A university robotics group studies walking by letting a computer evolve gaits. It needs a small two-legged walking robot: two legs, a pelvis and a simple upright torso whose lean helps to balance it. Evolved programs send wild commands, so the robot will often be driven to the ends of its travel and will sometimes fall backward on its safety cord. A fall must not land on the electronics.

It works indoors on a level floor, on a tether to the group's bench supply and computer, which sends joint angles over a serial line. Between runs it sits on a box. Anyone nearby must be able to cut motor power with one push, and letting go must not start it again. A damaged leg must come off as one unit, with hand tools.

This is a mid-priced research tool. A small machine shop makes it. There is no money for moulds or dies, only simple drilling jigs, and one technician assembles each robot.

| Need | Target or limit |
|---|---|
| Robots a year | 2 |
| Powered axes | 6 in each leg, 2 in the torso |
| Torso lean, fore-aft and sideways | at least 15° each way |
| Standing height | at most 750 mm |
| Standing width | at most 350 mm |
| Mass without tether | at most 3 kg |
| Stride | at least 70 mm |
| Standing on one leg, knee bent 55° | a few seconds |
| Holding a straight leg out level | a few seconds |
| Box it sits on | 250 mm high |
| Supply | 6 V, 40 A |
| Drive stalled at the end of travel | no damage, at every joint |

## Design

## What one leg has to hold

I budget 2.2 kg but size the joints for a heavier build of 2.5 kg: a trunk of 0.69 kg and two legs of 0.92 kg.

- **Hip roll, on one leg:** (0.69 kg × 0.106 m + 0.92 kg × 0.20 m) × 9.81 = 2.5 N m. I take 3 N m, since this load returns at every step.
- **Knee, bent about 55°:** the knee stands 81 mm ahead of the line from hip to ankle. 2.1 kg × 9.81 × 0.081 m = 1.7 N m; I take 1.8. Hip yaw sees about 1.2 N m in the same pose.
- **Hip pitch, straight leg level:** 0.92 kg × 9.81 × 0.175 m = 1.6 N m.

At 6 V, standard-size servos are the obvious motors. Each brings its own gears, position sensor and driver. One class stalls at 1.19 N m and holds 0.3 N m for good; a stronger one of the same size stalls at 2.9 and holds 0.97 N m.

## Choices that shape the robot

| Choice | Option | At the brief's limits | Result |
|---|---|---|---|
| Hip roll drive | Strong servo on the joint | 2.9 N m stall against 3 N m | Cannot hold |
| | Standard servo, push rod at 3.2:1 | 0.3 × 3.2 = 0.96 N m for good | Too weak |
| | Strong servo, push rod at 3.2:1 | 0.97 × 3.2 = 3.1 N m for good | Chosen |
| Leg links | Milled from solid | A 150 mm thigh starts as 0.81 kg of metal | Wasteful |
| | Folded sheet | Alignment of two hinge walls hangs on two bends | Loses |
| | 50 × 40 × 2 tube | The same length weighs 0.14 kg before cutting | Chosen |
| Torso | One servo stacked on the other | The first servo has to carry the second | Loses |
| | Two cranks side by side | Both servos stay fixed to the pelvis and share each motion | Chosen |

## Push rods, and weight kept off the servo shafts

Hip pitch, hip roll, knee and both ankle axes use push rods. The servos can then lie inside the links, and the hinges carry the body. Hip yaw is driven directly, but its spline floats 0.3 mm in the disc, so no weight reaches that servo either.

| Axis | Least ratio | Holds for good | Stall | Load |
|---|---|---|---|---|
| Hip pitch | 1.14 | 1.1 N m | 3.3 N m | 1.6 N m |
| Hip roll | 2.96 | 2.9 N m | 8.6 N m | 3 N m |
| Hip yaw | 1 | 0.97 N m | 2.9 N m | 1.2 N m |
| Knee | 1.21 | 1.2 N m | 3.5 N m | 1.8 N m |
| Ankle roll | 1.81 | 0.54 N m | 2.2 N m | holds the weight up to 22 mm off the axis |
| Ankle pitch | 1.78 | 0.53 N m | 2.1 N m | holds the weight up to 21 mm off the axis |
| Torso pitch | 1.5, two servos | 0.9 N m | 3.6 N m | a light bar |
| Torso roll | 1.7, two servos | 1.0 N m | 4.0 N m | a light bar |

Hip roll's ratio dips to 2.96 near 12° and is back at 3.2 at 22°, where the robot stands on one leg. There the servo holds 3 / 3.2 = 0.94 N m of its 0.97.

The rods are 1.5 mm phosphor bronze and turn directly on greased steel pins. The knee's horn has only 6 mm of effective arm left at the straight stop, so a stalled servo puts 2.9 / 0.006 = 483 N into its rod. That force pushes, and the rod would buckle between its pins at π² × 110,000 MPa × 1.41 mm⁴ / (42 mm)² = 868 N. Should a rod be pulled as hard, the eye has 2.9 × 1.5 mm of metal beside the bore: 483 / 4.35 = 111 MPa.

## Hinges and spindles

Hip roll, knee and both ankle axes share one hinge: 4 mm steel journals in flanged plastic bushes, on both sides of the link. Dowels locate the straps that hold the pins.

Hip pitch and hip yaw hang on one side only, so they get 6 mm spindles in pairs of ball bearings. The one-leg moment loads each pitch bearing with 3 N m / 9 mm = 333 N, against a static rating of 840 N. Each yaw bearing takes 3 / 0.018 = 167 N of 440 N. Both outer rings are bonded. The second slides in its uncured compound until the nut has clamped the inner rings, so the nut never loads the balls.

## Metal stops for wild commands

Each leg joint meets metal 1° past its range, and those with a push rod do so before the linkage reaches a dead centre.

- **Hip pitch:** the lever's arm and tail meet a 4 mm pin.
- **Hip roll:** two lugs on the back plate meet a tooth on the neck.
- **Hip yaw:** a 4 mm pin under the neck plug meets the ends of a groove in the yaw block. A command limit alone would give a stalled servo nothing to rest on. The pin stands 12.5 mm from the axis and takes 2.9 / 0.0125 = 232 N, about 3.3 mm below the plug, which bends it with 120 MPa.
- **Knee:** the side walls of thigh and shank meet edge on edge.
- **Ankle roll:** the shank's rear wall lands on the bracket's slopes.
- **Ankle pitch:** the bracket's side walls land on the foot's floor.

## Hip spacing, sway and sole

The two hip pitch servos lie end to end between the pelvis plates, 19.8 mm apart. With levers, bearings and housings outside them, the hips come out 212 mm apart. The knees stand 12.5 mm further in, which shortens the sway.

At 22° of sway the pelvis moves about 297 × sin 22° = 111 mm sideways. The legs lag behind it, so I estimate that the weight lands 9 mm inside the 50 mm wide sole. The sole is 123 mm long.

## Materials and processes for two robots a year

Stock sections, programs and drilling jigs suit this volume.

| Pieces | Material | Process and what it asks |
|---|---|---|
| Necks, thighs, shanks, ankle brackets, foot frames | 6061-T6 tube | Sawn, milled from the sides; rounded inside corners |
| Pelvis plates, guards, soles, torso lever, hip back plates, ankle levers, nut plates, toe strips | 6061-T6 | Laser-cut flat; threads, seats and sinks follow |
| Hip mounts, housings, yaw blocks, knee holders, roll levers, straps, bearing flanges, torso base, yoke and cranks | 6061-T6 | Milled in few set-ups; cranks broached to the servo's spline |
| Servo and hip posts, torso cross | 6061-T6 | Slices of stock, drilled |
| Torso bar, strap spacers | 6063-T6 | Sawn flat bar, drilled |
| Hip levers, neck plugs | 7075-T6 | Milled, square broached |
| Spindles, hinge and rod pins | 42CrMo4 | Turned from tempered bar |
| Bearing and pin spacers | 303 stainless | Turned |
| Pelvis and board spacers, rod sleeves, lug bushes | 6061-T6 | Turned |
| Push rods | Phosphor bronze | Laser, eyes reamed |
| Sole pads | Natural rubber | Laser |
| Circuit board | FR4 | Etched, populated |

The tube's 2 mm wall gives an M2 screw one diameter of thread. Shank, bracket and foot are drilled on both sides, so one piece serves either leg.

Servos, horns, ball bearings, bushes, ball links, dowels and screws are bought.

## Power, stop and leads

Six standard servos at 2 A and eight strong ones at 3 A draw 36 A when all stall. Each side has a 20 A fuse for its 18 A, and each servo a resettable fuse.

The stop button latches open and cuts the motor supply. After a backward fall it lies under the robot, so a second latching button stands at the bench, in series with the first, on two wires of the tether. Logic stays on, and the controller must be told to enable power again. A plain regulator would need a 7 V feed of its own for the logic; a buck-boost regulator on the board makes the 5 V from the 6 V input, ahead of the motor switches. The board stands behind the pelvis between two hoops 44 mm deep; the button, its tallest part, reaches 34.6 mm.

The leads into each leg run through a clip under the hip mount, and those to knee and ankle also through a tie in the thigh, with slack at hip and ankle. The right ankle's leads loop outside the shank.

## Assembly and taking a leg off

Each leg starts with the shank; ankle bracket, foot, thigh and hip are added in that order. The hip pitch linkage is closed while the leg is loose, because a driver can reach its last pin then. Leg and servo go onto the rear plate together. The torso joint, torso servos, front plate, cranks, bar and board follow.

To remove a leg, the technician takes off the board, which covers a screw of each hip pitch servo, then the cranks with their rods, the front plate and that side's torso servo. That is slower than I would like, but the two plates brace both hip mounts.

## Check against the brief

| Target | Verdict |
|---|---|
| 14 axes | Met |
| Torso lean 15° | Met: 20° |
| Height 750 mm | Met: 665 mm |
| Width 350 mm | Met: 268 mm over the knee pins, about 285 mm with the lead loop |
| Mass 3 kg | 2.2 kg budgeted, about 2.5 kg summed by link; to be weighed |
| Stride 70 mm | Planned at 80 mm; to be tested |
| One leg, knee bent | Knee at 51% and hip yaw at 41% of stall, both above their lasting ratings; seconds only, to be tested |
| Straight leg level | 48% of stall; seconds only, to be tested |
| 250 mm box | Met: hips and knees bend about 57°, within 90° and 100° |
| 6 V, 40 A | Met: 36 A for the servos and about 0.1 A for the logic, which uses 5 V × 0.1 A = 0.5 W |
| Stalled at end of travel | Missed at the torso, which has only command limits; to be tested at the twelve leg joints. Both torso axes need metal stops too, strong enough for their stalled drives; where they fit has to be worked out |
| Stop and restart | Circuit described, not drawn; to be tested with the controller. The bench button stays in reach after a backward fall |
| Backward fall | Missed for now: hoops stand 9 mm proud of the button, but the tether's plug and cable may reach further. The hoops must be deepened to clear both, by a measure taken with the cable bent, and the fall then tested |
| Leg off as a unit | Met, but only after the board, cranks, front plate and one torso servo are off |
| Two a year, mid-priced | No moulds or dies; not costed, so parts and shop hours have to be priced before release. Assembly by one technician is to be tried on the first robot |

Weak spots still open:

- Hip roll has 3% in hand while walking, so added weight counts against it. Once the robot is weighed, this load must be summed again.
- At a stalled stop I estimate 790 N on a hip pitch bearing rated for 840, 73 MPa on the rear hip roll bush, which is good for 80, and 222 MPa in the knee holder, against a yield of 240. These sums leave out the blow of a moving leg and, in the holder, fatigue from frequent stops. Both have to be worked out before release, and any piece that falls short made stronger.
- A command far past a stop can flex a linkage toward its dead centre and raise the rod force. Each channel's pulses must therefore be limited before full power.
- There are no brakes, so the robot sags when power goes. The safety cord must be rigged short enough to catch it.

## Not yet ready for wild commands

The model that follows lacks two changes that the table asks for: metal stops for the torso and deeper hoops. Both hold up its release, because the brief's targets hang on them. The board as drawn also has no socket yet for the serial line and the bench button's two wires. That holds up release too, because after a backward fall only the bench button is in reach.

design.py (build123d, millimetres) builds the pieces and their assembly, and ends with product, the parts list, where each made piece names the folder of its shop programs. Part 1 of 3:

FILE: design.py
"""Seated laboratory biped: two six-axis legs of aluminium tube, a pelvis and a two-axis torso bar, on 14 servos.

Links are drawn as the left leg stands: +x outboard, +y to the back, +z up, the origin on the link's own joint.
"""
import math
from collections import defaultdict, namedtuple

from build123d import *


# ---- Skeleton
HIP_X, HIP_Z = 106, -17          # hip centre from the middle of the pelvis plate's top edge
HIP_DROP = 15                    # hip pitch axis to hip roll axis
THIGH = 187                      # hip roll axis to knee
KNEE_IN = 12.5                   # the knee lies inboard of the hip
SHANK = 110                      # knee to ankle roll axis
SHANK_BACK = 3                   # the shank lies behind the knee axis, so that the thigh's tongue covers it without touching
ANKLE = 42                       # ankle roll axis to ankle pitch axis
SOLE = 20                        # ankle pitch axis to the floor
TORSO_PITCH_Z, TORSO_ROLL_Z = 9, 15

# ---- Ranges from the standing robot, and the seated pose, in degrees
RANGES = {"hip pitch": (-90, 20), "hip roll": (-25, 25), "hip yaw": (-30, 30), "knee": (0, 100),
          "ankle roll": (-25, 25), "ankle pitch": (-30, 30), "torso pitch": (-20, 20), "torso roll": (-20, 20)}
OVERRUN = 1                      # each leg joint meets a metal stop this far past its range; those with a push rod, 5 degrees or more short of a dead centre
SEATED = {"left": {"hip roll": -1.5, "hip yaw": 1, "knee": 56}, "right": {"hip roll": -1.5, "hip yaw": -9, "knee": 60}}
SEATED_HIP, SEATED_TORSO = -55, 3
# One leg's stride of 80 mm, from heel strike on. The stance knee is nearly straight, and 22 degrees of sway bring the weight 9 mm inside that sole.
GAIT_AXES = ("hip pitch", "hip roll", "hip yaw", "knee")
GAIT = [(-22, -14, -8, 42), (-11, 2, 7, 22), (-8, 22, 10, 14), (-7, 22, 6, 16), (-4, 23, 1, 13), (-7, 4, -4, 21), (-14, -12, -15, 41), (-25, -11, -15, 52)]

# ---- Screws, all set with thread locker; M2 where a 2 mm wall is the nut, so that a diameter of thread holds
M2, M25, M3, M4 = 2, 2.5, 3, 4
PITCH = {M2: 0.4, M25: 0.45, M3: 0.5, M4: 0.7}
M2_CLEAR, M2_SINK, M25_CLEAR, M25_SINK, M3_CLOSE, RUN_ON = 2.4, 4.5, 2.9, 5.6, 3.1, 0.8
LEAD_IN = 0.3
GRIP, SEAT_GRIP = 0.02, 0.01     # interference of pins and spacers, and of N7 bearing seats
DOWEL_D, DOWEL_L, REAM_RUN_ON = 2.5, 8, 0.6      # ISO 2338
DOWEL_TIGHT, DOWEL_SLIP = DOWEL_D - GRIP, DOWEL_D + GRIP

# ---- Standard-size servo: shaft along z, case bottom at z = 0
SERVO_L, SERVO_W, SERVO_END = 40.6, 19.8, 10
SERVO_CASE, SERVO_GEARS, SERVO_H = 34.3, 36.6, 37.8
SERVO_BOSS_W, SERVO_BOSS_L = 14, 12
LUG_Z, LUG_T, LUG_SPAN, LUG_PITCH, LUG_GAUGE = 26.6, 2.5, 54, 48, 10
LUG_HOLE, LUG_SLIT, LUG_BUSH_D, LUG_BUSH_T, LUG_BUSH_L, LUG_BUSH_BORE = 4.5, 1.3, 6, 0.5, 2.4, 2.6
SERVO_MID = SERVO_L / 2 - SERVO_END
LUG_X = (SERVO_MID - LUG_PITCH / 2, SERVO_MID + LUG_PITCH / 2)
CASE_TAPS, CASE_TAP = [(SERVO_MID + i * 17, k * 7.5) for i in (-1, 1) for k in (-1, 1)], 4      # M2, in the top of a lugless case
SPLINE_D, SPLINE_ROOT, SPLINE_TEETH, SPLINE_TOP = 5.9, 5.4, 25, 40.4
HORN_Z, HORN_T, HORN_BORE, DISC_T = 38.1, 3.8, 2.7, 5
HORNS = {"Short horn": 11, "Long horn": 15}
HORN_FACE = HORN_Z + HORN_T
LEAD_Z, LEAD_D = 3.5, 2.8        # three twisted cores of 22 AWG
Motor = namedtuple("Motor", "stall rated speed")             # N m, N m, degrees a second at 6 V
# The 12 and the 30 kg cm class, of one size. Rated is what a servo holds for good: a quarter of stall in a plastic case, a third in
# one with an aluminium middle.
STANDARD, STRONG = Motor(1.19, 0.3, 375), Motor(2.9, 0.97, 260)
# The gait's one-leg poses keep every servo within its rated torque; most is asked of hip roll, whose 2.9 N m are 0.9 N m at the servo.
# Poses for some seconds only, at up to half of stall: on one leg bent 56 degrees, the knee carries 1.8 N m and hip yaw 1.2 N m;
# a straight leg held level asks 1.6 N m of hip pitch.
MOTORS = {"Servo": STANDARD, "Strong servo": STRONG, "Lugless servo": STRONG}
POST_W, POST_H, POST_FOOT, POST_T, POST_HOLE = 6.8, 20, 12, 3, 7.5
HIP_POST_L = 2 * POST_HOLE
POST_AXIS = 10.5                 # servo axis above the face that its posts stand on

# ---- Push rods: horn, lever radius, lever angle when standing, rod length, least ratio
Linkage = namedtuple("Linkage", "horn lever angle rod ratio")
# A servo that stalls against a stop puts at most 485 N into a rod at hip or knee, and 215 N at the ankle.
HIP_PITCH_LINK = Linkage("Long horn", 18, 270, 27.7, 1.14)
HIP_ROLL_LINK = Linkage("Short horn", 36, 106, 20.5, 2.96)
KNEE_LINK = Linkage("Long horn", 19.5, -54, 42, 1.21)
ANKLE_ROLL_LINK = Linkage("Short horn", 20, 159, 55, 1.81)
ANKLE_PITCH_LINK = Linkage("Short horn", 20, 112, HIP_PITCH_LINK.rod, 1.78)
ROD_T, ROD_W, ROD_EYE, ROD_BORE = 1.5, 5, 7.4, 4.5
PIN_D, PIN_SHOULDER, PIN_THREAD, WALL_PIN_THREAD, PIN_HEAD_D, PIN_HEAD_T = 4.45, 1.7, 3.6, 8.2, 6.5, 0.8
PIN_RELIEF_D, PIN_RELIEF, PIN_SLOT_W, PIN_SLOT_DEPTH = 2.3, 0.8, 1, 0.6
LEVER_FACE = HORN_FACE + PIN_SHOULDER
PIN_SPACER_D, PIN_SPACER, PIN_SEAT = 7, 1.8, 4.5        # between a rod and the tube wall that it works
PIN_NUT_AF, PIN_NUT_H, PIN_NUT_FLANGE, PIN_NUT_RIM = 5.5, 3.7, 8, 0.7      # M3 flange nut, which bears on the wall all round that seat

# ---- Flanged plain bearing of all hinges and the torso's cross, iglidur GFM-0405-04: bore E10 in an H7 seat, 80 MPa at rest
BUSH_BORE, BUSH_D, BUSH_L, BUSH_FLANGE_D, BUSH_FLANGE, BUSH_OVER = 4, 5.5, 4, 9.5, 0.75, 0.04

# ---- Strap hinge, the same at hip roll, knee and both ankle axes
STRAP_W, STRAP_T, STRAP_L, STRAP_ROWS, STRAP_GAUGE = 12, 5, 42, (28, 38), 6.5
BOSS_D, BOSS_H, SET_SCREW_Z = 10, 5, 7.5
SPACER_T, SPACER_L, STRAP_DOWELS = 5, 20, ((25, 0), (39, 0))
DOWEL_PROUD = (DOWEL_L - SPACER_T) / 2
FLANGE_T, FLANGE_R, FLANGE_LOBE, FLANGE_HUB = 3.8, 10.5, 3.8, 7.5
PILOT_D, PILOT_PLAY, PILOT_H = 10.5, 0.05, 1.8
HINGE_PIN_D, HINGE_PIN_PLAY, HINGE_PIN_L, HINGE_JOURNAL, HINGE_GROOVE_D, HINGE_GROOVE = 5, 0.03, 10.8, 4.2, 4.5, 3
HINGE_SHOULDER = BUSH_FLANGE + HINGE_PIN_PLAY      # a pin is set on a feeler, clear of its bush's flange
HINGE_GROOVE_Z = SPACER_T + SET_SCREW_Z - FLANGE_T - HINGE_SHOULDER

# ---- Spindles of hip yaw and hip pitch
# The one-leg moment puts 165 N on each yaw bearing (static rating 440 N) and 335 N on each pitch bearing (840 N).
Bearings = namedtuple("Bearings", "name size span")          # a pair: its name, its sizes as for a bush, and the length over both
YAW_PAIR = Bearings("Spindle", (6, 13, 5, 15, 1.1), 23)      # F686ZZ
HIP_PAIR = Bearings("Hip", (6, 17, 6, 19, 1.2), 15)          # F606ZZ
# Both outer rings are set with retaining compound. The first lies on its flange. The second slides in its seat until the nut has
# clamped the inner rings, and its flange stays END_FLOAT off the housing, more than rings, spacer and shoulders scatter (0.34):
# the nut never loads the balls, and the cured pair has no end play.
END_FLOAT, BOND_GAP = 0.5, 0.02
SPINDLE_D, SPINDLE_SHOULDER, SPINDLE_SHOULDER_D, SPINDLE_COLLAR = 6, 1, 7.2, 8
SPINDLE_FLANGE_D, SPINDLE_FLANGE_T, SPINDLE_PCD, SPINDLE_PILOT_D, SPINDLE_PILOT_H = 20.5, 2.5, 14, 7, 0.9
SQUARE, SQUARE_PLAY, SQUARE_MOUTH, HUB_L, HUB_BOSS, SPINDLE_THREAD = 4.5, 0.06, 5.5, 5.5, 0.5, 6
FLAT_TOLERANCE = 0.02            # plus or minus, on each flat of a spindle's square; one finish pass cuts all four
SPINDLE_RELIEF_D, SPINDLE_RELIEF = 3.1, 1.1
SPINDLE_BASE = SPINDLE_FLANGE_T + SPINDLE_SHOULDER
SPINDLE_TUBE_BORE = SPINDLE_D + 0.1
SQUARE_ROOT, SQUARE_END = SPINDLE_BASE - 0.3, SPINDLE_BASE + HUB_L - 0.5      # each further by the pair's span
SPINDLE_HOLES = [(i * SPINDLE_PCD / 8 ** 0.5, k * SPINDLE_PCD / 8 ** 0.5) for i in (-1, 1) for k in (-1, 1)]

# ---- Pelvis
PLATE_T, PELVIS_W, PELVIS_H, PELVIS_CUT = 3, 150, 50, (23, 22)
PELVIS_IN = 32                   # half the room between the plates
EAR_X, EAR_H = (14, 38), 22
DECK = -2                        # top of the hip mounts and the torso base
MOUNT_X, MOUNT_W, MOUNT_GAUGE, MOUNT_ROWS = 66, HIP_PAIR.span, 9, (-6, -25)
MOUNT_BAR, MOUNT_LEG, MOUNT_BOTTOM, MOUNT_BOSS, SPOT_FACE = 5, 7, -28.5, 11, 5
CENTRE_GAUGE, CENTRE_ROWS, SPACER_D, SPACER_TAP, BOARD_SPACER_D = 9, (-9, -41), 6, 6, 5
PITCH_SERVO_Z = -30
HORN_CUT_R, REAR_EAR_FOOT = 6, 48      # the rear plate's inside corner and the slope of its ear lead the rod's force to the hip mount
HIP_LEVER_T = HUB_L - 2 * HUB_BOSS
# The stop pin stands on the push rod's side of the axis, so that its force (520 N at stall) takes the rod's off the bearings
STOP_PIN_D, STOP_PIN_L, STOP_PIN_PROUD, STOP_PIN_R, STOP_PIN_ANGLE, STOP_LUG_R = 4, 12, 3.8, 13.5, 308, 4.2
BOARD_W, BOARD_H, BOARD_T, BOARD_Z, BOARD_GAP = 92, 42, 1.6, -25, 5.5
BOARD_R, BOARD_HOLE_D, BOARD_HOLES = 2, 2.7, [(i * x, y) for i in (-1, 1) for x, y in ((42.5, -17.5), (42.5, 17.5), (11, 7))]
SOCKET_X, SOCKET_PITCH, SOCKET_H, PLUG_TOP = 34.5, 4.8, 8.5, 16.5
STOP_AT, STOP_BASE, STOP_PITCH, STOP_HOLE = (0, 10), 10, 5, 1.2
SUPPLY_AT, SUPPLY_PITCH, SUPPLY_HOLE = (0, -14.5), 7.2, 4.5
GUARD_X, GUARD_T, GUARD_DEPTH, GUARD_Z, GUARD_BAR, GUARD_ROWS = 50.5, 5, 44, (-46, -5), 5, (-9, -24)
CHANNELS = ("torso", "hip roll", "hip yaw", "knee", "ankle roll", "ankle pitch", "hip pitch")

# ---- Torso
BAR_W, BAR_T, BAR_L, BAR_GAUGE, BAR_ROWS = 25, 3, 248, 15, (4, 15)
TORSO_SERVO_X, CRANK, CRANK_T, CRANK_HUB, CRANK_BOSS = 30, 33, 4, 4.3, 8
CRANK_BEARING = (8, 12, 3.5, 13.6, 0.8)  # MF128ZZ
TORSO_SERVO_Z = DECK + POST_AXIS
TORSO_SERVO_Y = HORN_Z - PELVIS_IN + CRANK_BEARING[4]
BALL_D, BALL_W, BALL_LINK_L, BALL_LINK_D, SLEEVE_D, SLEEVE_L = 7, 8, 17, 6.5, 7, 12.5
TORSO_ROD = 2 * BALL_LINK_L + SLEEVE_L
ROD_PLANE = TORSO_SERVO_Y - HORN_Z - CRANK_HUB - CRANK_T - CRANK_BOSS - BALL_W / 2
VEE_T, VEE_TIP, VEE_RISE, VEE_END, VEE_MID, VEE_GAUGE = 5, 50.5, 17.5, 2.7, 8, 6.4
VEE_Y = ROD_PLANE + BALL_W / 2 + VEE_T / 2
TORSO_PITCH_RATIO, TORSO_ROLL_RATIO = 1.5, 1.7      # the least that cranks and rods give within the ranges
CROSS = (12, 10, 14)
CROSS_PIN, PITCH_PIN_L, BUSH_PLAY = BUSH_BORE, 22, 0.1
FORK_IN = CROSS[0] / 2 + BUSH_FLANGE + BUSH_PLAY
CHEEK_IN = CROSS[1] / 2 + BUSH_FLANGE + BUSH_PLAY
FORK_T = PITCH_PIN_L / 2 - FORK_IN
YOKE_W, YOKE_UNDER, YOKE_TOP, TONGUE_W, TONGUE_T, TONGUE_H = 12, 6.5, 10.5, 22, 4, 19
YOKE_STEM = 2 * VEE_MID - YOKE_TOP
BASE_W, BASE_T, BASE_END, BASE_END_T, FORK_R = 16, 4.5, 10, 8, 5.5

# ---- Hip housing and neck
HIP_IN, HIP_OUT, HIP_TOP, HIP_SKIRT, HIP_WALL, HIP_RAIL = -29, 15, 28, -6, 2.6, 7
HIP_FACE_T, BACK_PLATE_T, SERVO_GAP = 2, 3, 0.5
HIP_RAIL_DROP = 4.5
ROLL_SERVO, ROLL_POCKET = (-15.6, 16), 20.4      # shaft of the hip roll servo, and the height of its pocket
BACK_PLATE_HOLES, BACK_PLATE_DOWELS = ([(x, z) for x in (HIP_IN + HIP_RAIL / 2, HIP_OUT - HIP_RAIL / 2)] for z in (-1.5, 3))
DOWEL_SLOT = 3                   # length of the back plate's slot for the inner dowel
NECK_W, NECK_TOP, NECK_BOTTOM = 25, -20.5, -55
# The back plate's lugs meet the flanks of a tooth on the neck's rear wall, square to its travel, which spares the rear bush
TOOTH_W, TOOTH_H, TOOTH_R, TOOTH_DEPTH = 12, 6, 2.5, 4
ROLL_STOP = ((0, 2), (0, -3.5), (5, -3.5))      # root, toe and heel of a lug at its stop, from the tooth's top corner
NECK_CAP_SCREW, NECK_SUNK_SCREWS = (-13, -50.5), ((-13, -44.7), (13, -47.5))      # in each side wall
NECK_BORE, NECK_BORE_R, PLUG_LEAD_IN = (21.4, 36.4), 3.2, 0.8      # the tube's raw bore is milled to this over the plug's length
PLUG_PLAY, PLUG_LIP, PLUG_POCKET_D, PLUG_POCKET, PLUG_HOLE, PLUG_HOLE_Y = 0.1, 1, 18, 8, 6, 13.5
PLUG_H = PLUG_POCKET - HUB_BOSS + HUB_L
NUT_PLATE, ROLL_ARM_PAD = (17, 14, 4), 1.2

# ---- Leg tubes, 50 x 40 x 2
TUBE_W, TUBE_D, WALL = 50, 40, 2
HALF_W, HALF_D = TUBE_W / 2, TUBE_D / 2
HIP_FLOOR = HIP_FACE_T - HALF_D
ROLL_SERVO_Y = HIP_FLOOR + SERVO_GAP              # the hip roll servo hangs on the back plate, clear of the housing
HIP_BACK = ROLL_SERVO_Y + SERVO_CASE
LANE = HALF_W - WALL - PIN_SPACER - LEVER_FACE      # bottom of a crosswise servo, from the tube's middle
THIGH_TOP, THIGH_CUT, THIGH_TOP_W = -69, 27, 26
THIGH_ROWS, THIGH_GAUGE, THIGH_SIDE_SCREW = (-72.5, -81), 16, (-14.3, -76.8)
THIGH_NOTCH, KNEE_LAND, TONGUE_END, THIGH_TONGUE_W = 12, 10, 32, 39
KNEE_STOP_Y = -12                # in front of this, the ends of the thigh's side walls are square, and stop the straight knee
THIGH_BAND = (42, 65)            # what is left of the rear wall, above the knee
FACE_HOLE_Z, FACE_HOLE_GAUGE = 34, 31
KNEE_SERVO, KNEE_BASE_T = (-4, 38), 4
KNEE_POST, KNEE_UPRIGHT_T = 9, 4      # side of the holder's square lower upright, and thickness of its upper one
SHANK_TOP, SHANK_TOP_R, SHANK_EYE, SHANK_VEE, SHANK_VEE_TIP, SHANK_BAND = 16.5, 3.2, 15, 27.5, 15, 43
SHANK_SLOPE = ((HALF_D + SHANK_BACK, -24), (14.4, 4.1))      # rear edge of the shank's side walls, about the knee
ANKLE_SERVO_Z = 53.5
VEE_ANGLE, PEAK_R, ANKLE_SKIRT, ANKLE_EYE, ANKLE_TOE, ANKLE_LEVER_T = 30, 10.8, 20, 9, 17.5, 4
ANKLE_ROLL_STOP = (7, 13)        # where the shank's rear wall lands on a slope of the bracket's, from the peak's round
YAW_TOP = NECK_BOTTOM + PLUG_H - HUB_L
YAW_FLANGE = YAW_TOP - YAW_PAIR.span - SPINDLE_BASE
YAW_FLOAT = 0.3                  # the spline slides in the disc, so that no weight reaches the servo
YAW_SERVO_Z = YAW_FLANGE - DISC_T - YAW_FLOAT - HORN_Z
YAW_BLOCK_W, YAW_BOSS_D, YAW_PLATE_T, YAW_FRONT_T = 21, 17, 5, 7.2
YAW_UNDER = YAW_TOP - YAW_PAIR.span + YAW_PAIR.size[4] + END_FLOAT
# A stop pin under the neck plug runs in a groove of the yaw block, and takes 232 N at its ends when the servo stalls
YAW_STOP_R, YAW_STOP_PROUD, YAW_STOP_GAP = 12.5, 5.5, 1

# ---- Foot, from 50 x 30 x 2 tube
FOOT_H, SOLE_T, PAD_T = 30, 2, 1
FOOT_BOTTOM = PAD_T + SOLE_T - SOLE
FOOT_FLOOR, FOOT_TOP = FOOT_BOTTOM + WALL, FOOT_BOTTOM + FOOT_H
TOE, TOE_RISE, INSTEP, INSTEP_BACK, FOOT_END = -64, 8, -48, -32, 16
SOLE_TOE, HEEL = -65, 58
FOOT_SERVO_Y = -25.5
TOE_STRIP, TOE_STRIP_Y, TOE_GAUGE = (26, 6, 2), -56, 18
HEEL_SCREWS = ((-14, 11), (14, 11))
FOOT_LEAD_HOLE, FOOT_LEAD_D = (-48.5, -4.5), 9       # passes the plug, and takes a grommet
POST_OFFSET = -(LANE + LUG_Z - POST_HOLE)
FOOT_POST_HOLES = [(i * POST_OFFSET, FOOT_SERVO_Y + x) for i in (-1, 1) for x in LUG_X]

# ---- Strain relief of the leads: a clip under each hip mount and a tie in each thigh
CLIP_BORE, CLIP_T, CLIP_W, CLIP_REACH, CLIP_X = 7.9, 0.8, 6.4, 7.2, 1
CLIP_Y, CLIP_DROP = PELVIS_IN - MOUNT_LEG / 2, CLIP_BORE / 2 + CLIP_T
TIE_X, TIE_Z, TIE_GAUGE, TIE_HOLE, TIE_W, TIE_T = -21, -136, 7.6, 3, 2.5, 1
TIE_LAYER = LEAD_D + 0.2

# ---- The right ankle's two leads hang outside the shank, under a tie with its tail left on
LEAD_TIE, LEAD_TIE_TAIL = (21, 44, -43), 28
CONNECTOR, CONNECTOR_AT, CONNECTOR_TILT = (19, 9.6, 6), (30, 30, -116), 35

X, Y, Z = Vector(1, 0, 0), Vector(0, 1, 0), Vector(0, 0, 1)
BELOW, ABOVE = (Align.CENTER, Align.CENTER, Align.MAX), (Align.CENTER, Align.CENTER, Align.MIN)


# ---- Features that many pieces share
def polar(r, degrees):
    return r * math.cos(math.radians(degrees)), r * math.sin(math.radians(degrees))


def side(x):
    """Sketch plane across x, drawn in (y, z); it extrudes toward +x."""
    return Plane.YZ.offset(x)


def front(y):
    """Sketch plane across y, drawn in (x, z); it extrudes toward -y."""
    return Plane.XZ.offset(-y)


def outline(*points, mode=Mode.ADD):
    """A polygon in the current sketch; a third number rounds that corner."""
    corners = [Vector(p[0], p[1]) for p in points]
    face = Face(Wire.make_polygon(corners))
    for p, corner in zip(points, corners):
        if len(p) == 3:
            face = face.fillet_2d(p[2], [face.vertices().sort_by_distance(corner)[0]])
    add(face if face.normal_at().Z > 0 else -face, mode=mode)


def both_sides(*points):
    """The right half of an outline, followed by its mirror image."""
    return [*points, *[(-p[0], *p[1:]) for p in reversed(points) if p[0]]]


def lobes(*circles):
    """Circles (x, y, r), listed anticlockwise, with the tangents between them."""
    touch = []
    for (x0, y0, r0), (x1, y1, r1) in zip(circles, circles[1:] + circles[:1]):
        lean = math.degrees(math.atan2(y1 - y0, x1 - x0) - math.acos((r0 - r1) / math.hypot(x1 - x0, y1 - y0)))
        touch += [Vector(x0, y0) + Vector(polar(r0, lean)), Vector(x1, y1) + Vector(polar(r1, lean))]
    outline(*[(p.X, p.Y) for p in touch])
    for x, y, r in circles:
        with Locations((x, y)):
            Circle(r)


def holes(points, out, d, depth, sink=0):
    """Holes from points on a face that looks along `out`, with a 90 degree sink of that diameter."""
    with Locations(*[Plane(origin=p, z_dir=out).location for p in points]):
        Cylinder(d / 2, depth, align=BELOW, mode=Mode.SUBTRACT)
        if sink:
            Cone(d / 2, sink / 2, (sink - d) / 2, align=BELOW, mode=Mode.SUBTRACT)


def blind_taps(points, out, depth, d=M25):
    """Blind threads, with the tap drill's run-on under them."""
    holes(points, out, d, depth)
    holes(points, out, d - PITCH[d], depth + RUN_ON)


def blind_dowels(points, out, d, depth):
    """Blind reamed holes, with the drill's run-on under them."""
    holes(points, out, d, depth)
    holes(points, out, round(d - 0.2, 1), depth + REAM_RUN_ON)


def seat(point, out, d, depth):
    """A reamed seat with its lead-in."""
    holes([point], out, d, depth, d + 2 * LEAD_IN)


def turned(*points):
    """Revolves an (r, z) outline about z."""
    with BuildSketch(Plane.XZ) as section:
        outline(*points)
    revolve(section.sketch, Axis.Z)


def mirrored(piece):
    with BuildPart() as other:
        add(piece)
        mirror(about=Plane.YZ, mode=Mode.REPLACE)
    return other.part


def spline_points():
    """25-tooth servo spline, 5.9 across."""
    return [polar((SPLINE_ROOT if k % 2 else SPLINE_D) / 2, k * 180 / SPLINE_TEETH) for k in range(2 * SPLINE_TEETH)]


def strap_holes():
    return [(row, i * STRAP_GAUGE / 2) for row in STRAP_ROWS for i in (-1, 1)]


def flange_holes():
    return [(FLANGE_R, 0), (0, FLANGE_R), (0, -FLANGE_R)]


def on_wall(centre, out, along, points):
    """A hole pattern laid on a wall, its first number along `along`."""
    return [Vector(centre) + along * a + out.cross(along) * b for a, b in points]


def flange_seat(centre, out, apex, d=M2):
    """Pilot bore and screw holes for a bearing flange, in a 2 mm wall."""
    seat(centre, out, PILOT_D, WALL)
    holes(on_wall(centre, out, apex, flange_holes()), out, d, WALL)


def strap_seat(centre, out, along, d=M2):
    holes(on_wall(centre, out, along, strap_holes()), out, d, WALL)
    holes(on_wall(centre, out, along, STRAP_DOWELS), out, DOWEL_SLIP, WALL)


# ---- Hinge pieces
def make_strap():
    """Its boss is tapped right through, so that the set screw goes in from either side."""
    with BuildPart() as strap:
        with BuildSketch():
            outline((-STRAP_W / 2, -STRAP_W / 2, 4), (STRAP_L, -STRAP_W / 2), (STRAP_L, STRAP_W / 2), (-STRAP_W / 2, STRAP_W / 2, 4))
        extrude(amount=STRAP_T)
        Cylinder(BOSS_D / 2, STRAP_T + BOSS_H, align=ABOVE)
        seat((0, 0, STRAP_T + BOSS_H), Z, HINGE_PIN_D, STRAP_T + BOSS_H)
        holes([(x, y, STRAP_T) for x, y in strap_holes()], Z, M2_CLEAR, STRAP_T)
        blind_dowels([(x, y, 0) for x, y in STRAP_DOWELS], -Z, DOWEL_SLIP, DOWEL_PROUD + LEAD_IN)
        holes([(-BOSS_D / 2, 0, SET_SCREW_Z)], -X, M25, BOSS_D)
    return strap.part


def make_strap_spacer():
    """Its two dowels stand out of both faces, and locate the strap on the tube."""
    with BuildPart() as spacer:
        with Locations((STRAP_L - SPACER_L / 2, 0)):
            Box(SPACER_L, STRAP_W, SPACER_T, align=ABOVE)
        holes([(x, y, SPACER_T) for x, y in strap_holes()], Z, M2_CLEAR, SPACER_T)
        holes([(x, y, SPACER_T) for x, y in STRAP_DOWELS], Z, DOWEL_TIGHT, SPACER_T)
    return spacer.part


def make_bearing_flange():
    with BuildPart() as flange:
        with BuildSketch():
            lobes((FLANGE_R, 0, FLANGE_LOBE), (0, FLANGE_R, FLANGE_LOBE), (0, 0, FLANGE_HUB), (0, -FLANGE_R, FLANGE_LOBE))
        extrude(amount=FLANGE_T)
        Cylinder((PILOT_D - PILOT_PLAY) / 2, PILOT_H, align=BELOW)
        seat((0, 0, FLANGE_T), Z, BUSH_D, FLANGE_T + PILOT_H)
        holes([(x, y, FLANGE_T) for x, y in flange_holes()], Z, M2_CLEAR, FLANGE_T, M2_SINK)
    return flange.part


def hinge_pin_profile():
    """The shoulder, at z = 0, runs on the bush's flange; the set screw sits in the groove."""
    body, journal, groove = (HINGE_PIN_D - HINGE_PIN_PLAY) / 2, (BUSH_BORE - HINGE_PIN_PLAY) / 2, HINGE_GROOVE_D / 2
    low, high = HINGE_GROOVE_Z - HINGE_GROOVE / 2, HINGE_GROOVE_Z + HINGE_GROOVE / 2
    return [(journal - LEAD_IN, -HINGE_JOURNAL), (journal, LEAD_IN - HINGE_JOURNAL), (journal, 0), (body, 0), (body, low), (groove, low),
            (groove, high), (body, high), (body, HINGE_PIN_L - LEAD_IN), (body - LEAD_IN, HINGE_PIN_L)]


def make_hinge_pin():
    with BuildPart() as pin:
        turned((0, -HINGE_JOURNAL), *hinge_pin_profile(), (0, HINGE_PIN_L))
    return pin.part


# ---- Drive pieces
def make_servo_post():
    """A slice of 20 x 12 x 3 angle. The lug bears on x = 0; it stands on z = 0."""
    with BuildPart() as post:
        with BuildSketch(front(POST_W / 2)):
            outline((0, 0), (POST_FOOT, 0), (POST_FOOT, POST_T), (POST_T, POST_T), (POST_T, POST_H), (0, POST_H))
        extrude(amount=POST_W)
        holes([(0, 0, POST_AXIS + i * LUG_GAUGE / 2) for i in (-1, 1)], -X, M25, POST_T)
        holes([(POST_HOLE, 0, POST_T)], Z, M25, POST_T)
    return post.part


def make_hip_post():
    """The same in solid bar, for the hip pitch servo, whose rod pulls across its posts."""
    with BuildPart() as post:
        with Locations((HIP_POST_L / 2, 0)):
            Box(HIP_POST_L, POST_W, POST_H, align=ABOVE)
        blind_taps([(0, 0, POST_AXIS + i * LUG_GAUGE / 2) for i in (-1, 1)], -X, 4.2)
        blind_taps([(POST_HOLE, 0, 0)], -Z, 6)
    return post.part


def lug_bush_profile():
    shank = (LUG_HOLE + 2 * GRIP) / 2
    return [(shank - LEAD_IN, -LUG_BUSH_L), (shank, LEAD_IN - LUG_BUSH_L), (shank, 0), (LUG_BUSH_D / 2, 0), (LUG_BUSH_D / 2, LUG_BUSH_T)]


def make_lug_bush():
    """Pressed into a servo's lug in place of the rubber grommet; it centres the screw and seats its head."""
    with BuildPart() as bush:
        turned((LUG_BUSH_BORE / 2, -LUG_BUSH_L), *lug_bush_profile(), (LUG_BUSH_BORE / 2, LUG_BUSH_T))
    return bush.part


def push_rod(length):
    with BuildPart() as rod:
        with BuildSketch() as plan:
            with Locations((length / 2, 0)):
                Rectangle(length, ROD_W)
            with Locations((0, 0), (length, 0)):
                Circle(ROD_EYE / 2)
            fillet([v for v in plan.vertices() if abs(abs(v.Y) - ROD_W / 2) < 0.01], 3)
        extrude(amount=ROD_T)
        holes([(0, 0, ROD_T), (length, 0, ROD_T)], Z, ROD_BORE, ROD_T)
    return rod.part


def make_pitch_rod():
    return push_rod(HIP_PITCH_LINK.rod)


def make_hip_roll_rod():
    return push_rod(HIP_ROLL_LINK.rod)


def make_knee_rod():
    return push_rod(KNEE_LINK.rod)


def make_ankle_roll_rod():
    return push_rod(ANKLE_ROLL_LINK.rod)


def rod_pin_profile(length):
    """A greased shoulder screw; its shoulder seats on z = 0."""
    top = PIN_SHOULDER + PIN_HEAD_T
    return [(M3 / 2 - 0.35, -length), (M3 / 2, 0.35 - length), (M3 / 2, -PIN_RELIEF), (PIN_RELIEF_D / 2, -PIN_RELIEF), (PIN_RELIEF_D / 2, 0),
            (PIN_D / 2, 0), (PIN_D / 2, PIN_SHOULDER), (PIN_HEAD_D / 2, PIN_SHOULDER), (PIN_HEAD_D / 2, top)]


def rod_pin(length):
    top = PIN_SHOULDER + PIN_HEAD_T
    with BuildPart() as pin:
        turned((0, -length), *rod_pin_profile(length), (0, top))
        with Locations((0, 0, top)):
            Box(2 * PIN_HEAD_D, PIN_SLOT_W, PIN_SLOT_DEPTH, align=BELOW, mode=Mode.SUBTRACT)
    return pin.part


def make_rod_pin():
    return rod_pin(PIN_THREAD)


def make_wall_pin():
    """Passes a spacer and a tube's wall, and takes a flange nut outside. A driver holds it through the empty seat in the far wall."""
    return rod_pin(WALL_PIN_THREAD)


def pin_spacer_profile():
    pilot = (PIN_SEAT + GRIP) / 2
    return [(pilot - LEAD_IN, -PILOT_H), (pilot, LEAD_IN - PILOT_H), (pilot, 0), (PIN_SPACER_D / 2, 0), (PIN_SPACER_D / 2, PIN_SPACER)]


def make_pin_spacer():
    """Its pilot is pressed into the wall, which lies under z = 0."""
    with BuildPart() as spacer:
        turned((M3_CLOSE / 2, -PILOT_H), *pin_spacer_profile(), (M3_CLOSE / 2, PIN_SPACER))
    return spacer.part


def spindle_profile(pair):
    """Pilot, flange, collar, journal and M4 end; the flange bears on z = 0. The bar is bought quenched and tempered."""
    pilot, journal, end = (SPINDLE_PILOT_D - PILOT_PLAY) / 2, SPINDLE_D / 2, SQUARE_END + pair.span
    tip = end + SPINDLE_THREAD
    return [(pilot - LEAD_IN, -SPINDLE_PILOT_H), (pilot, LEAD_IN - SPINDLE_PILOT_H), (pilot, 0), (SPINDLE_FLANGE_D / 2, 0),
            (SPINDLE_FLANGE_D / 2, SPINDLE_FLANGE_T), (SPINDLE_SHOULDER_D / 2, SPINDLE_FLANGE_T), (SPINDLE_SHOULDER_D / 2, SPINDLE_BASE),
            (journal, SPINDLE_BASE), (journal, end - LEAD_IN), (journal - LEAD_IN, end), (SPINDLE_RELIEF_D / 2, end),
            (SPINDLE_RELIEF_D / 2, end + SPINDLE_RELIEF), (M4 / 2, end + SPINDLE_RELIEF), (M4 / 2, tip - 0.5), (M4 / 2 - 0.5, tip)]


def flanged_spindle(pair):
    profile = spindle_profile(pair)
    with BuildPart() as spindle:
        turned((0, profile[0][1]), *profile, (0, profile[-1][1]))
        with BuildSketch(Plane.XY.offset(SQUARE_ROOT + pair.span)):
            Circle(SPINDLE_COLLAR)
            Rectangle(SQUARE - SQUARE_PLAY, SQUARE - SQUARE_PLAY, mode=Mode.SUBTRACT)
        extrude(amount=2 * HUB_L, mode=Mode.SUBTRACT)
        holes([(x, y, SPINDLE_FLANGE_T) for x, y in SPINDLE_HOLES], Z, M25_CLEAR, SPINDLE_FLANGE_T, M25_SINK)
    return spindle.part


def make_spindle():
    """Of hip yaw."""
    return flanged_spindle(YAW_PAIR)


def make_hip_spindle():
    """Of hip pitch."""
    return flanged_spindle(HIP_PAIR)


def tube_piece(outer, bore, length):
    with BuildPart() as tube:
        Cylinder(outer / 2, length, align=ABOVE)
        holes([(0, 0, length)], Z, bore, length)
    return tube.part


def spacer_length(pair):
    return pair.span - 2 * pair.size[2]


def make_spindle_spacer():
    """Slides down the spindle, between the two inner rings."""
    return tube_piece(SPINDLE_COLLAR, SPINDLE_TUBE_BORE, spacer_length(YAW_PAIR))


def make_hip_spacer():
    return tube_piece(SPINDLE_COLLAR, SPINDLE_TUBE_BORE, spacer_length(HIP_PAIR))


def square_bore(z, out):
    """The broached square for a spindle, from a mouth with a lead-in."""
    with Locations(Plane(origin=Z * z, z_dir=out)):
        Box(SQUARE, SQUARE, HUB_L, align=BELOW, mode=Mode.SUBTRACT)
    holes([Z * z], out, SQUARE - 0.2, HUB_L, SQUARE_MOUTH)


def make_hip_lever():
    """Sits on the hip pitch spindle's square; a round seat in its arm and one in its tail meet the mount's stop pin. Turned over for the right leg."""
    low, high = RANGES["hip pitch"]
    ease, hub, tail = 0.2, 5.5, 2.6
    on_arm, on_tail = (HIP_PITCH_LINK.angle + end - STOP_PIN_ANGLE for end in (high + OVERRUN, low - OVERRUN))
    eased = math.degrees(ease / STOP_PIN_R)
    with BuildPart() as lever:
        with BuildSketch():
            lobes((HIP_PITCH_LINK.lever, 0, 3.5), (0, 0, hub), (*polar(STOP_PIN_R - 0.8, on_tail - 17), tail))
            SlotArc(Edge.make_circle(STOP_PIN_R, start_angle=on_tail + eased, end_angle=on_arm - eased), STOP_PIN_D + 2 * ease, mode=Mode.SUBTRACT)
        extrude(amount=HIP_LEVER_T / 2, both=True)
        Cylinder(SPINDLE_COLLAR / 2, HUB_L)
        for i in (-1, 1):
            square_bore(i * HUB_L / 2, Z * i)
        holes([(HIP_PITCH_LINK.lever, 0, HIP_LEVER_T / 2)], Z, M3, HIP_LEVER_T)
    return lever.part


def make_ankle_lever():
    """Lies behind the bracket's peak, and is the nut of the front flange's screws. Turned over for the right leg."""
    tip = polar(ANKLE_ROLL_LINK.lever, ANKLE_ROLL_LINK.angle)
    with BuildPart() as lever:
        with BuildSketch():
            lobes((0, -FLANGE_R, 3.5), (FLANGE_R, 0, 3.5), (*tip, 3.7))
        extrude(amount=ANKLE_LEVER_T / 2, both=True)
        holes([(x, y, ANKLE_LEVER_T / 2) for x, y in ((FLANGE_R, 0), (-FLANGE_R, 0), (0, -FLANGE_R))], Z, M2, ANKLE_LEVER_T)
        holes([(*tip, ANKLE_LEVER_T / 2)], Z, M3, ANKLE_LEVER_T)
    return lever.part


# ---- Pelvis
def mount_screws(y):
    return [(s * MOUNT_X + i * MOUNT_GAUGE / 2, y, z) for s in (-1, 1) for i in (-1, 1) for z in MOUNT_ROWS]


def centre_screws(y):
    return [(i * CENTRE_GAUGE / 2, y, z) for z in CENTRE_ROWS for i in (-1, 1)]


def make_front_plate():
    edge, face = PELVIS_W / 2, -PELVIS_IN - PLATE_T
    with BuildPart() as plate:
        with BuildSketch(front(-PELVIS_IN)):
            outline(*both_sides((edge - PELVIS_CUT[0], -PELVIS_H), (edge, PELVIS_CUT[1] - PELVIS_H), (edge, 0), (EAR_X[1], 0, 1.5),
                                (EAR_X[1], EAR_H, 1.5), (EAR_X[0], EAR_H, 1.5), (EAR_X[0], 0, 1.5)))
        extrude(amount=PLATE_T)
        holes(mount_screws(face) + centre_screws(face), -Y, M25_CLEAR, PLATE_T, M25_SINK)
        for s in (-1, 1):
            seat((s * TORSO_SERVO_X, -PELVIS_IN, TORSO_SERVO_Z), Y, CRANK_BEARING[1] - SEAT_GRIP, PLATE_T)
    return plate.part


PITCH_SERVO_X = HIP_X + HIP_IN - SPINDLE_BASE - HIP_PAIR.span - HUB_BOSS - HIP_LEVER_T - LEVER_FACE
PITCH_POSTS = [(s * (PITCH_SERVO_X + LUG_Z - POST_HOLE), PELVIS_IN + PLATE_T, PITCH_SERVO_Z + x) for s in (-1, 1) for x in LUG_X]


def guard_screws():
    return [(s * GUARD_X, PELVIS_IN, z) for s in (-1, 1) for z in GUARD_ROWS]


def make_rear_plate():
    """Carries the hip pitch servos inside, and the board and its guards outside; its corners are cut away for the horns."""
    edge, face, lead, ear = PELVIS_W / 2, PELVIS_IN + PLATE_T, PITCH_SERVO_X + LEAD_Z, PITCH_SERVO_Z + LUG_X[1] + 4
    with BuildPart() as plate:
        with BuildSketch(front(face)):
            outline(*both_sides((lead - 3, -PELVIS_H), (lead - 3, -44, 2), (lead + 3, -44, 2), (lead + 3, -PELVIS_H), (46, -PELVIS_H, 2), (46, MOUNT_BOTTOM, HORN_CUT_R),
                                (edge, MOUNT_BOTTOM, 2), (edge, DECK, 2), (REAR_EAR_FOOT, DECK, 6), (34, ear, 2), (24, ear, 2), (21, DECK, 2)))
        extrude(amount=PLATE_T)
        holes(mount_screws(face) + centre_screws(face) + PITCH_POSTS, Y, M25_CLEAR, PLATE_T)
        holes(guard_screws(), -Y, M25_CLEAR, PLATE_T, M25_SINK)
        holes([(x, face, BOARD_Z + z) for x, z in BOARD_HOLES], Y, M25, PLATE_T)
    return plate.part


def make_guard():
    """A hoop on the rear plate, at each end of the board: it takes a backward fall, and the tether and a safety cord are tied to it."""
    (low, high), foot, back = GUARD_Z, 8, GUARD_DEPTH - GUARD_BAR
    with BuildPart() as guard:
        with BuildSketch(side(-GUARD_T / 2)):
            outline((0, MOUNT_BOTTOM), (foot + 4, low, 8), (GUARD_DEPTH, low, 10), (GUARD_DEPTH, high, 10), (0, high))
            outline((foot, MOUNT_BOTTOM, 5), (foot + 7, low + GUARD_BAR, 4), (back, low + GUARD_BAR, 5), (back, high - GUARD_BAR, 5), (foot, high - GUARD_BAR, 3),
                    mode=Mode.SUBTRACT)
        extrude(amount=GUARD_T)
        blind_taps([(0, 0, z) for z in GUARD_ROWS], -Y, 5.6)
    return guard.part


TORSO_POST_Y = TORSO_SERVO_Y - LUG_Z + POST_HOLE
TORSO_POST_X = [TORSO_SERVO_X + x for x in LUG_X]


def make_hip_mount_left():
    """A bridge between the plates, with the hip pitch bearings and a lug for the stop pin. Drawn about the hip pitch axis."""
    top, bottom, leg = DECK - HIP_Z, MOUNT_BOTTOM - HIP_Z, PELVIS_IN - MOUNT_LEG
    lug, post = polar(STOP_PIN_R, STOP_PIN_ANGLE), (TORSO_POST_X[1] - MOUNT_X, TORSO_POST_Y)
    with BuildPart() as mount:
        with BuildSketch(side(-MOUNT_W / 2)) as profile:
            outline(*both_sides((MOUNT_BOSS, 0), (MOUNT_BOSS, top - MOUNT_BAR, 3.2), (leg, top - MOUNT_BAR, 3.2), (leg, bottom), (PELVIS_IN, bottom), (PELVIS_IN, top)))
            Circle(MOUNT_BOSS)
            with Locations(lug):
                Circle(STOP_LUG_R)
            fillet([v for v in profile.vertices() if math.dist((v.X, v.Y), lug) < STOP_LUG_R + 0.01 and math.hypot(v.X, v.Y) < MOUNT_BOSS + 0.01], 3.2)
        extrude(amount=MOUNT_W)
        blind_dowels([(-MOUNT_W / 2, *lug)], -X, STOP_PIN_D - GRIP, STOP_PIN_L - STOP_PIN_PROUD)
        for i, recess in ((-1, HIP_PAIR.size[4] + END_FLOAT), (1, HIP_PAIR.size[4])):
            seat((i * (MOUNT_W / 2 - recess), 0, 0), X * i, HIP_PAIR.size[1] + BOND_GAP, MOUNT_W)
            holes([(i * MOUNT_W / 2, 0, 0)], X * i, HIP_PAIR.size[3] + 0.4, recess)
            holes([(k * MOUNT_GAUGE / 2, i * PELVIS_IN, MOUNT_ROWS[1] - HIP_Z) for k in (-1, 1)], Y * i, M25, MOUNT_LEG)
            blind_taps([(k * MOUNT_GAUGE / 2, i * PELVIS_IN, MOUNT_ROWS[0] - HIP_Z) for k in (-1, 1)], Y * i, 6)
        blind_taps([(CLIP_X, CLIP_Y, bottom)], -Z, 5)
        holes([(*post, top)], Z, M25_CLEAR, top)
        holes([(*post, bottom)], -Z, SPOT_FACE, top - MOUNT_BAR - bottom)
    return mount.part


def make_hip_mount_right():
    return mirrored(make_hip_mount_left())


def make_pelvis_spacer():
    """Ties the plates together at the bottom."""
    with BuildPart() as spacer:
        Cylinder(SPACER_D / 2, 2 * PELVIS_IN)
        for i in (-1, 1):
            blind_taps([(0, 0, i * PELVIS_IN)], Z * i, SPACER_TAP)
    return spacer.part


def make_board_spacer():
    return tube_piece(BOARD_SPACER_D, M25_CLEAR, BOARD_GAP)


def make_board():
    """The servo controller, behind the pelvis."""
    with BuildPart() as board:
        with BuildSketch():
            RectangleRounded(BOARD_W, BOARD_H, BOARD_R)
        extrude(amount=BOARD_T)
        holes([(x, y, BOARD_T) for x, y in BOARD_HOLES], Z, BOARD_HOLE_D, BOARD_T)
        holes([(SUPPLY_AT[0] + i * SUPPLY_PITCH / 2, SUPPLY_AT[1], BOARD_T) for i in (-1, 1)], Z, SUPPLY_HOLE, BOARD_T)
        holes([(STOP_AT[0] + i * STOP_PITCH / 2, STOP_AT[1], BOARD_T) for i in (-1, 1)], Z, STOP_HOLE, BOARD_T)
    return board.part


# ---- Torso
def make_torso_base():
    """Spaces the plates, forks the torso's cross and carries the inner posts of the torso servos."""
    ear, wing, under = FORK_IN + FORK_T, TORSO_POST_X[0] + POST_W / 2, DECK - BASE_T
    with BuildPart() as base:
        with BuildSketch(Plane.XY.offset(under)):
            outline(*both_sides((BASE_W / 2, -PELVIS_IN), (BASE_W / 2, -20, 3.2), (wing, -20, 1), (wing, -7.5, 1), (ear, -7.5, 3.2), (ear, 7),
                                (BASE_W / 2, 11, 3.2), (BASE_W / 2, PELVIS_IN)))
        extrude(amount=BASE_T)
        with Locations(*[(0, i * (PELVIS_IN - BASE_END_T / 2), DECK) for i in (-1, 1)]):
            Box(BASE_W, BASE_END_T, BASE_END, align=BELOW)
        for x in (-ear, FORK_IN):
            with BuildSketch(side(x)):
                outline((-FORK_R, DECK), (FORK_R, DECK), (FORK_R, TORSO_PITCH_Z), (-FORK_R, TORSO_PITCH_Z))
                with Locations((0, TORSO_PITCH_Z)):
                    Circle(FORK_R)
            extrude(amount=FORK_T)
        holes([(ear, 0, TORSO_PITCH_Z)], X, BUSH_D, 2 * ear)
        for i in (-1, 1):
            blind_taps(centre_screws(i * PELVIS_IN)[:2], Y * i, 5.7)
            holes([(i * TORSO_POST_X[0], TORSO_POST_Y, DECK)], Z, M25_CLEAR, BASE_T)
    return base.part


def make_torso_cross():
    """Drawn about the pitch axis."""
    rise = TORSO_ROLL_Z - TORSO_PITCH_Z
    with BuildPart() as cross:
        with Locations((0, 0, rise / 2)):
            Box(*CROSS)
        seat((CROSS[0] / 2, 0, 0), X, CROSS_PIN - GRIP, CROSS[0])
        seat((0, CROSS[1] / 2, rise), Y, CROSS_PIN - GRIP, CROSS[1])
    return cross.part


def make_torso_yoke():
    """Cheeks on the roll pin, a stem forward to the lever and a tongue for the bar. Drawn about the roll axis."""
    cheek, nose, stem = CHEEK_IN + FORK_T, VEE_Y + VEE_T / 2, YOKE_STEM
    with BuildPart() as yoke:
        with BuildSketch(side(-YOKE_W / 2)):
            outline((nose, stem), (-cheek, stem), (-cheek, 0), (-CHEEK_IN, 0), (-CHEEK_IN, YOKE_UNDER), (CHEEK_IN, YOKE_UNDER),
                    (CHEEK_IN, 0), (cheek, 0), (cheek, YOKE_TOP), (nose, YOKE_TOP))
        extrude(amount=YOKE_W)
        for y in (-CHEEK_IN, cheek):
            with BuildSketch(front(y)):
                Circle(YOKE_W / 2)
            extrude(amount=FORK_T)
        with Locations((0, (BAR_T + TONGUE_T) / 2, YOKE_TOP)):
            Box(TONGUE_W, TONGUE_T, TONGUE_H, align=ABOVE)
        holes([(0, cheek, 0)], Y, BUSH_D, 2 * cheek)
        holes([(i * BAR_GAUGE / 2, BAR_T / 2 + TONGUE_T, YOKE_TOP + z) for i in (-1, 1) for z in BAR_ROWS], Y, M25, TONGUE_T)
        blind_taps([(i * VEE_GAUGE / 2, nose, VEE_MID) for i in (-1, 1)], -Y, 6)
    return yoke.part

def make_torso_lever():
    """The balls stand on its front face, as they do on the cranks, so that a link swivels 21 degrees at most."""
    under, over, end = VEE_RISE - VEE_END, VEE_RISE + VEE_END, VEE_TIP + VEE_END
    with BuildPart() as lever:
        with BuildSketch(front(VEE_T / 2)):
            outline(*both_sides((8, VEE_MID - 4, 10), (39, under, 10), (end, under, 2.5), (end, over, 2.5), (38, over, 10), (13, VEE_MID + 4, 20)))
        extrude(amount=VEE_T)
        holes([(i * VEE_GAUGE / 2, -VEE_T / 2, VEE_MID) for i in (-1, 1)], -Y, M25_CLEAR, VEE_T, M25_SINK)
        holes([(i * VEE_TIP, -VEE_T / 2, VEE_RISE) for i in (-1, 1)], -Y, M25, VEE_T)
    return lever.part


def make_torso_bar():
    """A sawn flat bar, screwed to the yoke's tongue."""
    with BuildPart() as bar:
        Box(BAR_W, BAR_T, BAR_L, align=ABOVE)
        holes([(i * BAR_GAUGE / 2, -BAR_T / 2, z) for i in (-1, 1) for z in BAR_ROWS], -Y, M25_CLEAR, BAR_T)
    return bar.part


def make_torso_crank():
    """Its hub runs in the pelvis ear and is broached to the servo's spline; the screw clamps the socket's floor on the shaft's end."""
    with BuildPart() as crank:
        with BuildSketch():
            lobes((0, 0, 5), (CRANK, 0, 3.2))
        extrude(amount=CRANK_T)
        Cylinder(CRANK_BEARING[0] / 2, CRANK_HUB, align=BELOW)
        with Locations((CRANK, 0, CRANK_T)):
            Cylinder(2.7, CRANK_BOSS, align=ABOVE)
        with BuildSketch(Plane.XY.offset(-CRANK_HUB)):
            outline(*spline_points())
        extrude(amount=SPLINE_TOP - HORN_Z, mode=Mode.SUBTRACT)
        holes([(0, 0, CRANK_T)], Z, HORN_BORE, CRANK_T + CRANK_HUB)
        blind_taps([(CRANK, 0, CRANK_T + CRANK_BOSS)], Z, 5.5)
    return crank.part


def make_rod_sleeve():
    return tube_piece(SLEEVE_D, M3, SLEEVE_L)


# ---- Hip, drawn about the hip roll axis
def make_hip_housing_left():
    """Front, top and inner wall round the hip roll servo, which shows between the two rails that carry the back plate."""
    inner, floor, roof = HIP_IN + HIP_WALL, ROLL_SERVO[1] - ROLL_POCKET / 2, ROLL_SERVO[1] + ROLL_POCKET / 2
    with BuildPart() as housing:
        with BuildSketch(front(HIP_FLOOR)):
            outline((HIP_IN, HIP_SKIRT), (-9, HIP_SKIRT, 4), (0, -9.5, 8), (9, HIP_SKIRT, 4), (HIP_OUT, HIP_SKIRT), (HIP_OUT, HIP_TOP), (HIP_IN, HIP_TOP))
        extrude(amount=HIP_FACE_T)
        with BuildSketch(front(HIP_BACK)):
            outline((HIP_IN, -HIP_RAIL_DROP), (HIP_IN + HIP_RAIL, -HIP_RAIL_DROP), (HIP_IN + HIP_RAIL, floor), (inner, floor, 3.2), (inner, roof, 3.2),
                    (HIP_OUT, roof), (HIP_OUT, HIP_TOP), (HIP_IN, HIP_TOP))
            outline((HIP_OUT - HIP_RAIL, -HIP_RAIL_DROP), (HIP_OUT, -HIP_RAIL_DROP), (HIP_OUT, floor), (HIP_OUT - HIP_RAIL, floor))
        extrude(amount=HIP_BACK - HIP_FLOOR)
        seat((0, -HALF_D, 0), -Y, PILOT_D, HIP_FACE_T)
        holes([(0, -HALF_D, FLANGE_R), (-FLANGE_R, -HALF_D, 0)], -Y, M2, HIP_FACE_T)
        blind_taps([(FLANGE_R, -HALF_D, 0)], -Y, 4, M2)
        blind_taps([(x, HIP_BACK, z) for x, z in BACK_PLATE_HOLES], Y, 5.7)
        blind_dowels([(x, HIP_BACK, z) for x, z in BACK_PLATE_DOWELS], Y, DOWEL_TIGHT, DOWEL_L - BACK_PLATE_T)
        seat((HIP_IN, 0, HIP_DROP), -X, SPINDLE_PILOT_D, HIP_WALL)
        holes([(HIP_IN, y, HIP_DROP + z) for y, z in SPINDLE_HOLES], -X, M25, HIP_WALL)
    return housing.part


def make_hip_housing_right():
    return mirrored(make_hip_housing_left())


def roll_servo_screws():
    return [(ROLL_SERVO[0] + x, ROLL_SERVO[1] + z) for x, z in CASE_TAPS]


def make_hip_back_plate():
    """Carries the hip roll servo and the rear bush, so that the rod's force closes in it. Its two lugs stop the neck's tooth.

    The dowel beside the bush locates it; the other stands in a slot, and only keeps it from turning.
    Sunk on both faces, and turned over for the right leg."""
    root, toe, heel = (Vector(TOOTH_W / 2 + x, NECK_TOP + z).rotate(Axis.Z, RANGES["hip roll"][1] + OVERRUN) for x, z in ROLL_STOP)
    lugs = both_sides((7, -8, 4), (root.X, root.Y, 4), (toe.X, toe.Y, 1), (heel.X, heel.Y, 2))
    inner_dowel, outer_dowel = BACK_PLATE_DOWELS
    with BuildPart() as plate:
        with BuildSketch():
            outline(*lugs[:4], (HIP_OUT, -HIP_RAIL_DROP, 3), (HIP_OUT, HIP_TOP, 2), (HIP_IN, HIP_TOP, 2), (HIP_IN, -HIP_RAIL_DROP, 2), *lugs[4:])
            with Locations((ROLL_SERVO[0] + SERVO_BOSS_L / 2, ROLL_SERVO[1])):
                SlotCenterToCenter(SERVO_BOSS_L, SERVO_BOSS_W + 0.4, mode=Mode.SUBTRACT)
            with Locations(inner_dowel):
                SlotOverall(DOWEL_SLOT, DOWEL_SLIP, mode=Mode.SUBTRACT)
        extrude(amount=BACK_PLATE_T / 2, both=True)
        for i in (-1, 1):
            seat((0, 0, i * BACK_PLATE_T / 2), Z * i, BUSH_D, BACK_PLATE_T)
            holes([(x, y, i * BACK_PLATE_T / 2) for x, y in roll_servo_screws()], Z * i, M2_CLEAR, BACK_PLATE_T, M2_SINK)
        holes([(x, y, BACK_PLATE_T / 2) for x, y in BACK_PLATE_HOLES], Z, M25_CLEAR, BACK_PLATE_T)
        holes([(*outer_dowel, BACK_PLATE_T / 2)], Z, DOWEL_SLIP, BACK_PLATE_T)
    return plate.part


ROLL_ARM_Y = ROLL_SERVO_Y + LEVER_FACE
REAR_PIN_Y = HIP_BACK + BACK_PLATE_T + HINGE_SHOULDER
REAR_SET_SCREW_Y = REAR_PIN_Y + HINGE_GROOVE_Z


def make_roll_lever_left():
    """The hip's rear strap, with an arm for the push rod."""
    inner, outer, arm = HALF_D + SPACER_T, HALF_D + SPACER_T + STRAP_T, ROLL_ARM_Y
    tip = polar(HIP_ROLL_LINK.lever, HIP_ROLL_LINK.angle)
    with BuildPart() as lever:
        with BuildSketch(front(outer)):
            lobes((0, 0, STRAP_W / 2), (*tip, 3.7))
        extrude(amount=outer - arm)
        with BuildSketch(front(outer)):
            outline((-STRAP_W / 2, -STRAP_L), (STRAP_W / 2, -STRAP_L), (STRAP_W / 2, 0), (-STRAP_W / 2, 0))
            Circle(STRAP_W / 2)
        extrude(amount=STRAP_T)
        with BuildSketch(front(inner)):
            Circle(BOSS_D / 2)
        extrude(amount=inner - REAR_PIN_Y - 0.5)
        with BuildSketch(front(outer)):
            lobes((0, 0, STRAP_W / 2), (*tip, 3.7))
        extrude(amount=-ROLL_ARM_PAD)
        seat((0, outer + ROLL_ARM_PAD, 0), Y, HINGE_PIN_D, outer)
        blind_dowels(on_wall((0, inner, 0), Y, -Z, STRAP_DOWELS), -Y, DOWEL_SLIP, DOWEL_PROUD + LEAD_IN)
        holes(on_wall((0, outer, 0), Y, -Z, strap_holes()), Y, M2_CLEAR, STRAP_T)
        holes([(tip[0], outer + ROLL_ARM_PAD, tip[1])], Y, M3, STRAP_T + ROLL_ARM_PAD)
        holes([(STRAP_W / 2 + 1, REAR_SET_SCREW_Y, 0)], X, M25, STRAP_W / 2 + 1)
    return lever.part


def make_roll_lever_right():
    return mirrored(make_roll_lever_left())


def box_tube(plane, width, depth, length):
    with BuildSketch(plane) as section:
        Rectangle(width, depth)
        Rectangle(width - 2 * WALL, depth - 2 * WALL, mode=Mode.SUBTRACT)
    extrude(section.sketch, amount=length)


def neck_screws(i, *places):
    """Where screws of the plug enter a side wall of the neck."""
    return [Vector(i * NECK_W / 2, y, z) for y, z in places]


def make_neck():
    with BuildPart() as neck:
        box_tube(Plane.XY.offset(NECK_BOTTOM + PLUG_LIP), NECK_W, TUBE_D, NECK_TOP - NECK_BOTTOM - PLUG_LIP)
        with BuildSketch(Plane.XY.offset(NECK_BOTTOM + PLUG_LIP)):
            RectangleRounded(*NECK_BORE, NECK_BORE_R)
        extrude(amount=PLUG_H - PLUG_LIP + LEAD_IN, mode=Mode.SUBTRACT)
        with BuildSketch(front(HALF_D)):      # a notch on each side leaves the tooth
            with Locations([(i * (TOOTH_W + NECK_W) / 2, NECK_TOP) for i in (-1, 1)]):
                RectangleRounded(NECK_W, 2 * TOOTH_H, TOOTH_R)
        extrude(amount=TOOTH_DEPTH, mode=Mode.SUBTRACT)
        strap_seat((0, -HALF_D, 0), -Y, -Z)
        strap_seat((0, HALF_D, 0), Y, -Z, M2_CLEAR)
        for i in (-1, 1):
            holes(neck_screws(i, NECK_CAP_SCREW), X * i, M25_CLEAR, WALL)
            holes(neck_screws(i, *NECK_SUNK_SCREWS), X * i, M25_CLEAR, WALL, M25_SINK)
    return neck.part


def make_nut_plate():
    """Inside the neck; it lets the roll lever's screws be drawn to 0.5 N m, so that friction helps the dowels."""
    with BuildPart() as plate:
        with BuildSketch():
            with Locations((sum(STRAP_ROWS) / 2, 0)):
                RectangleRounded(*NUT_PLATE[:2], 1.5)
        extrude(amount=-NUT_PLATE[2])
        holes([(x, y, 0) for x, y in strap_holes()], Z, M2, NUT_PLATE[2])
    return plate.part
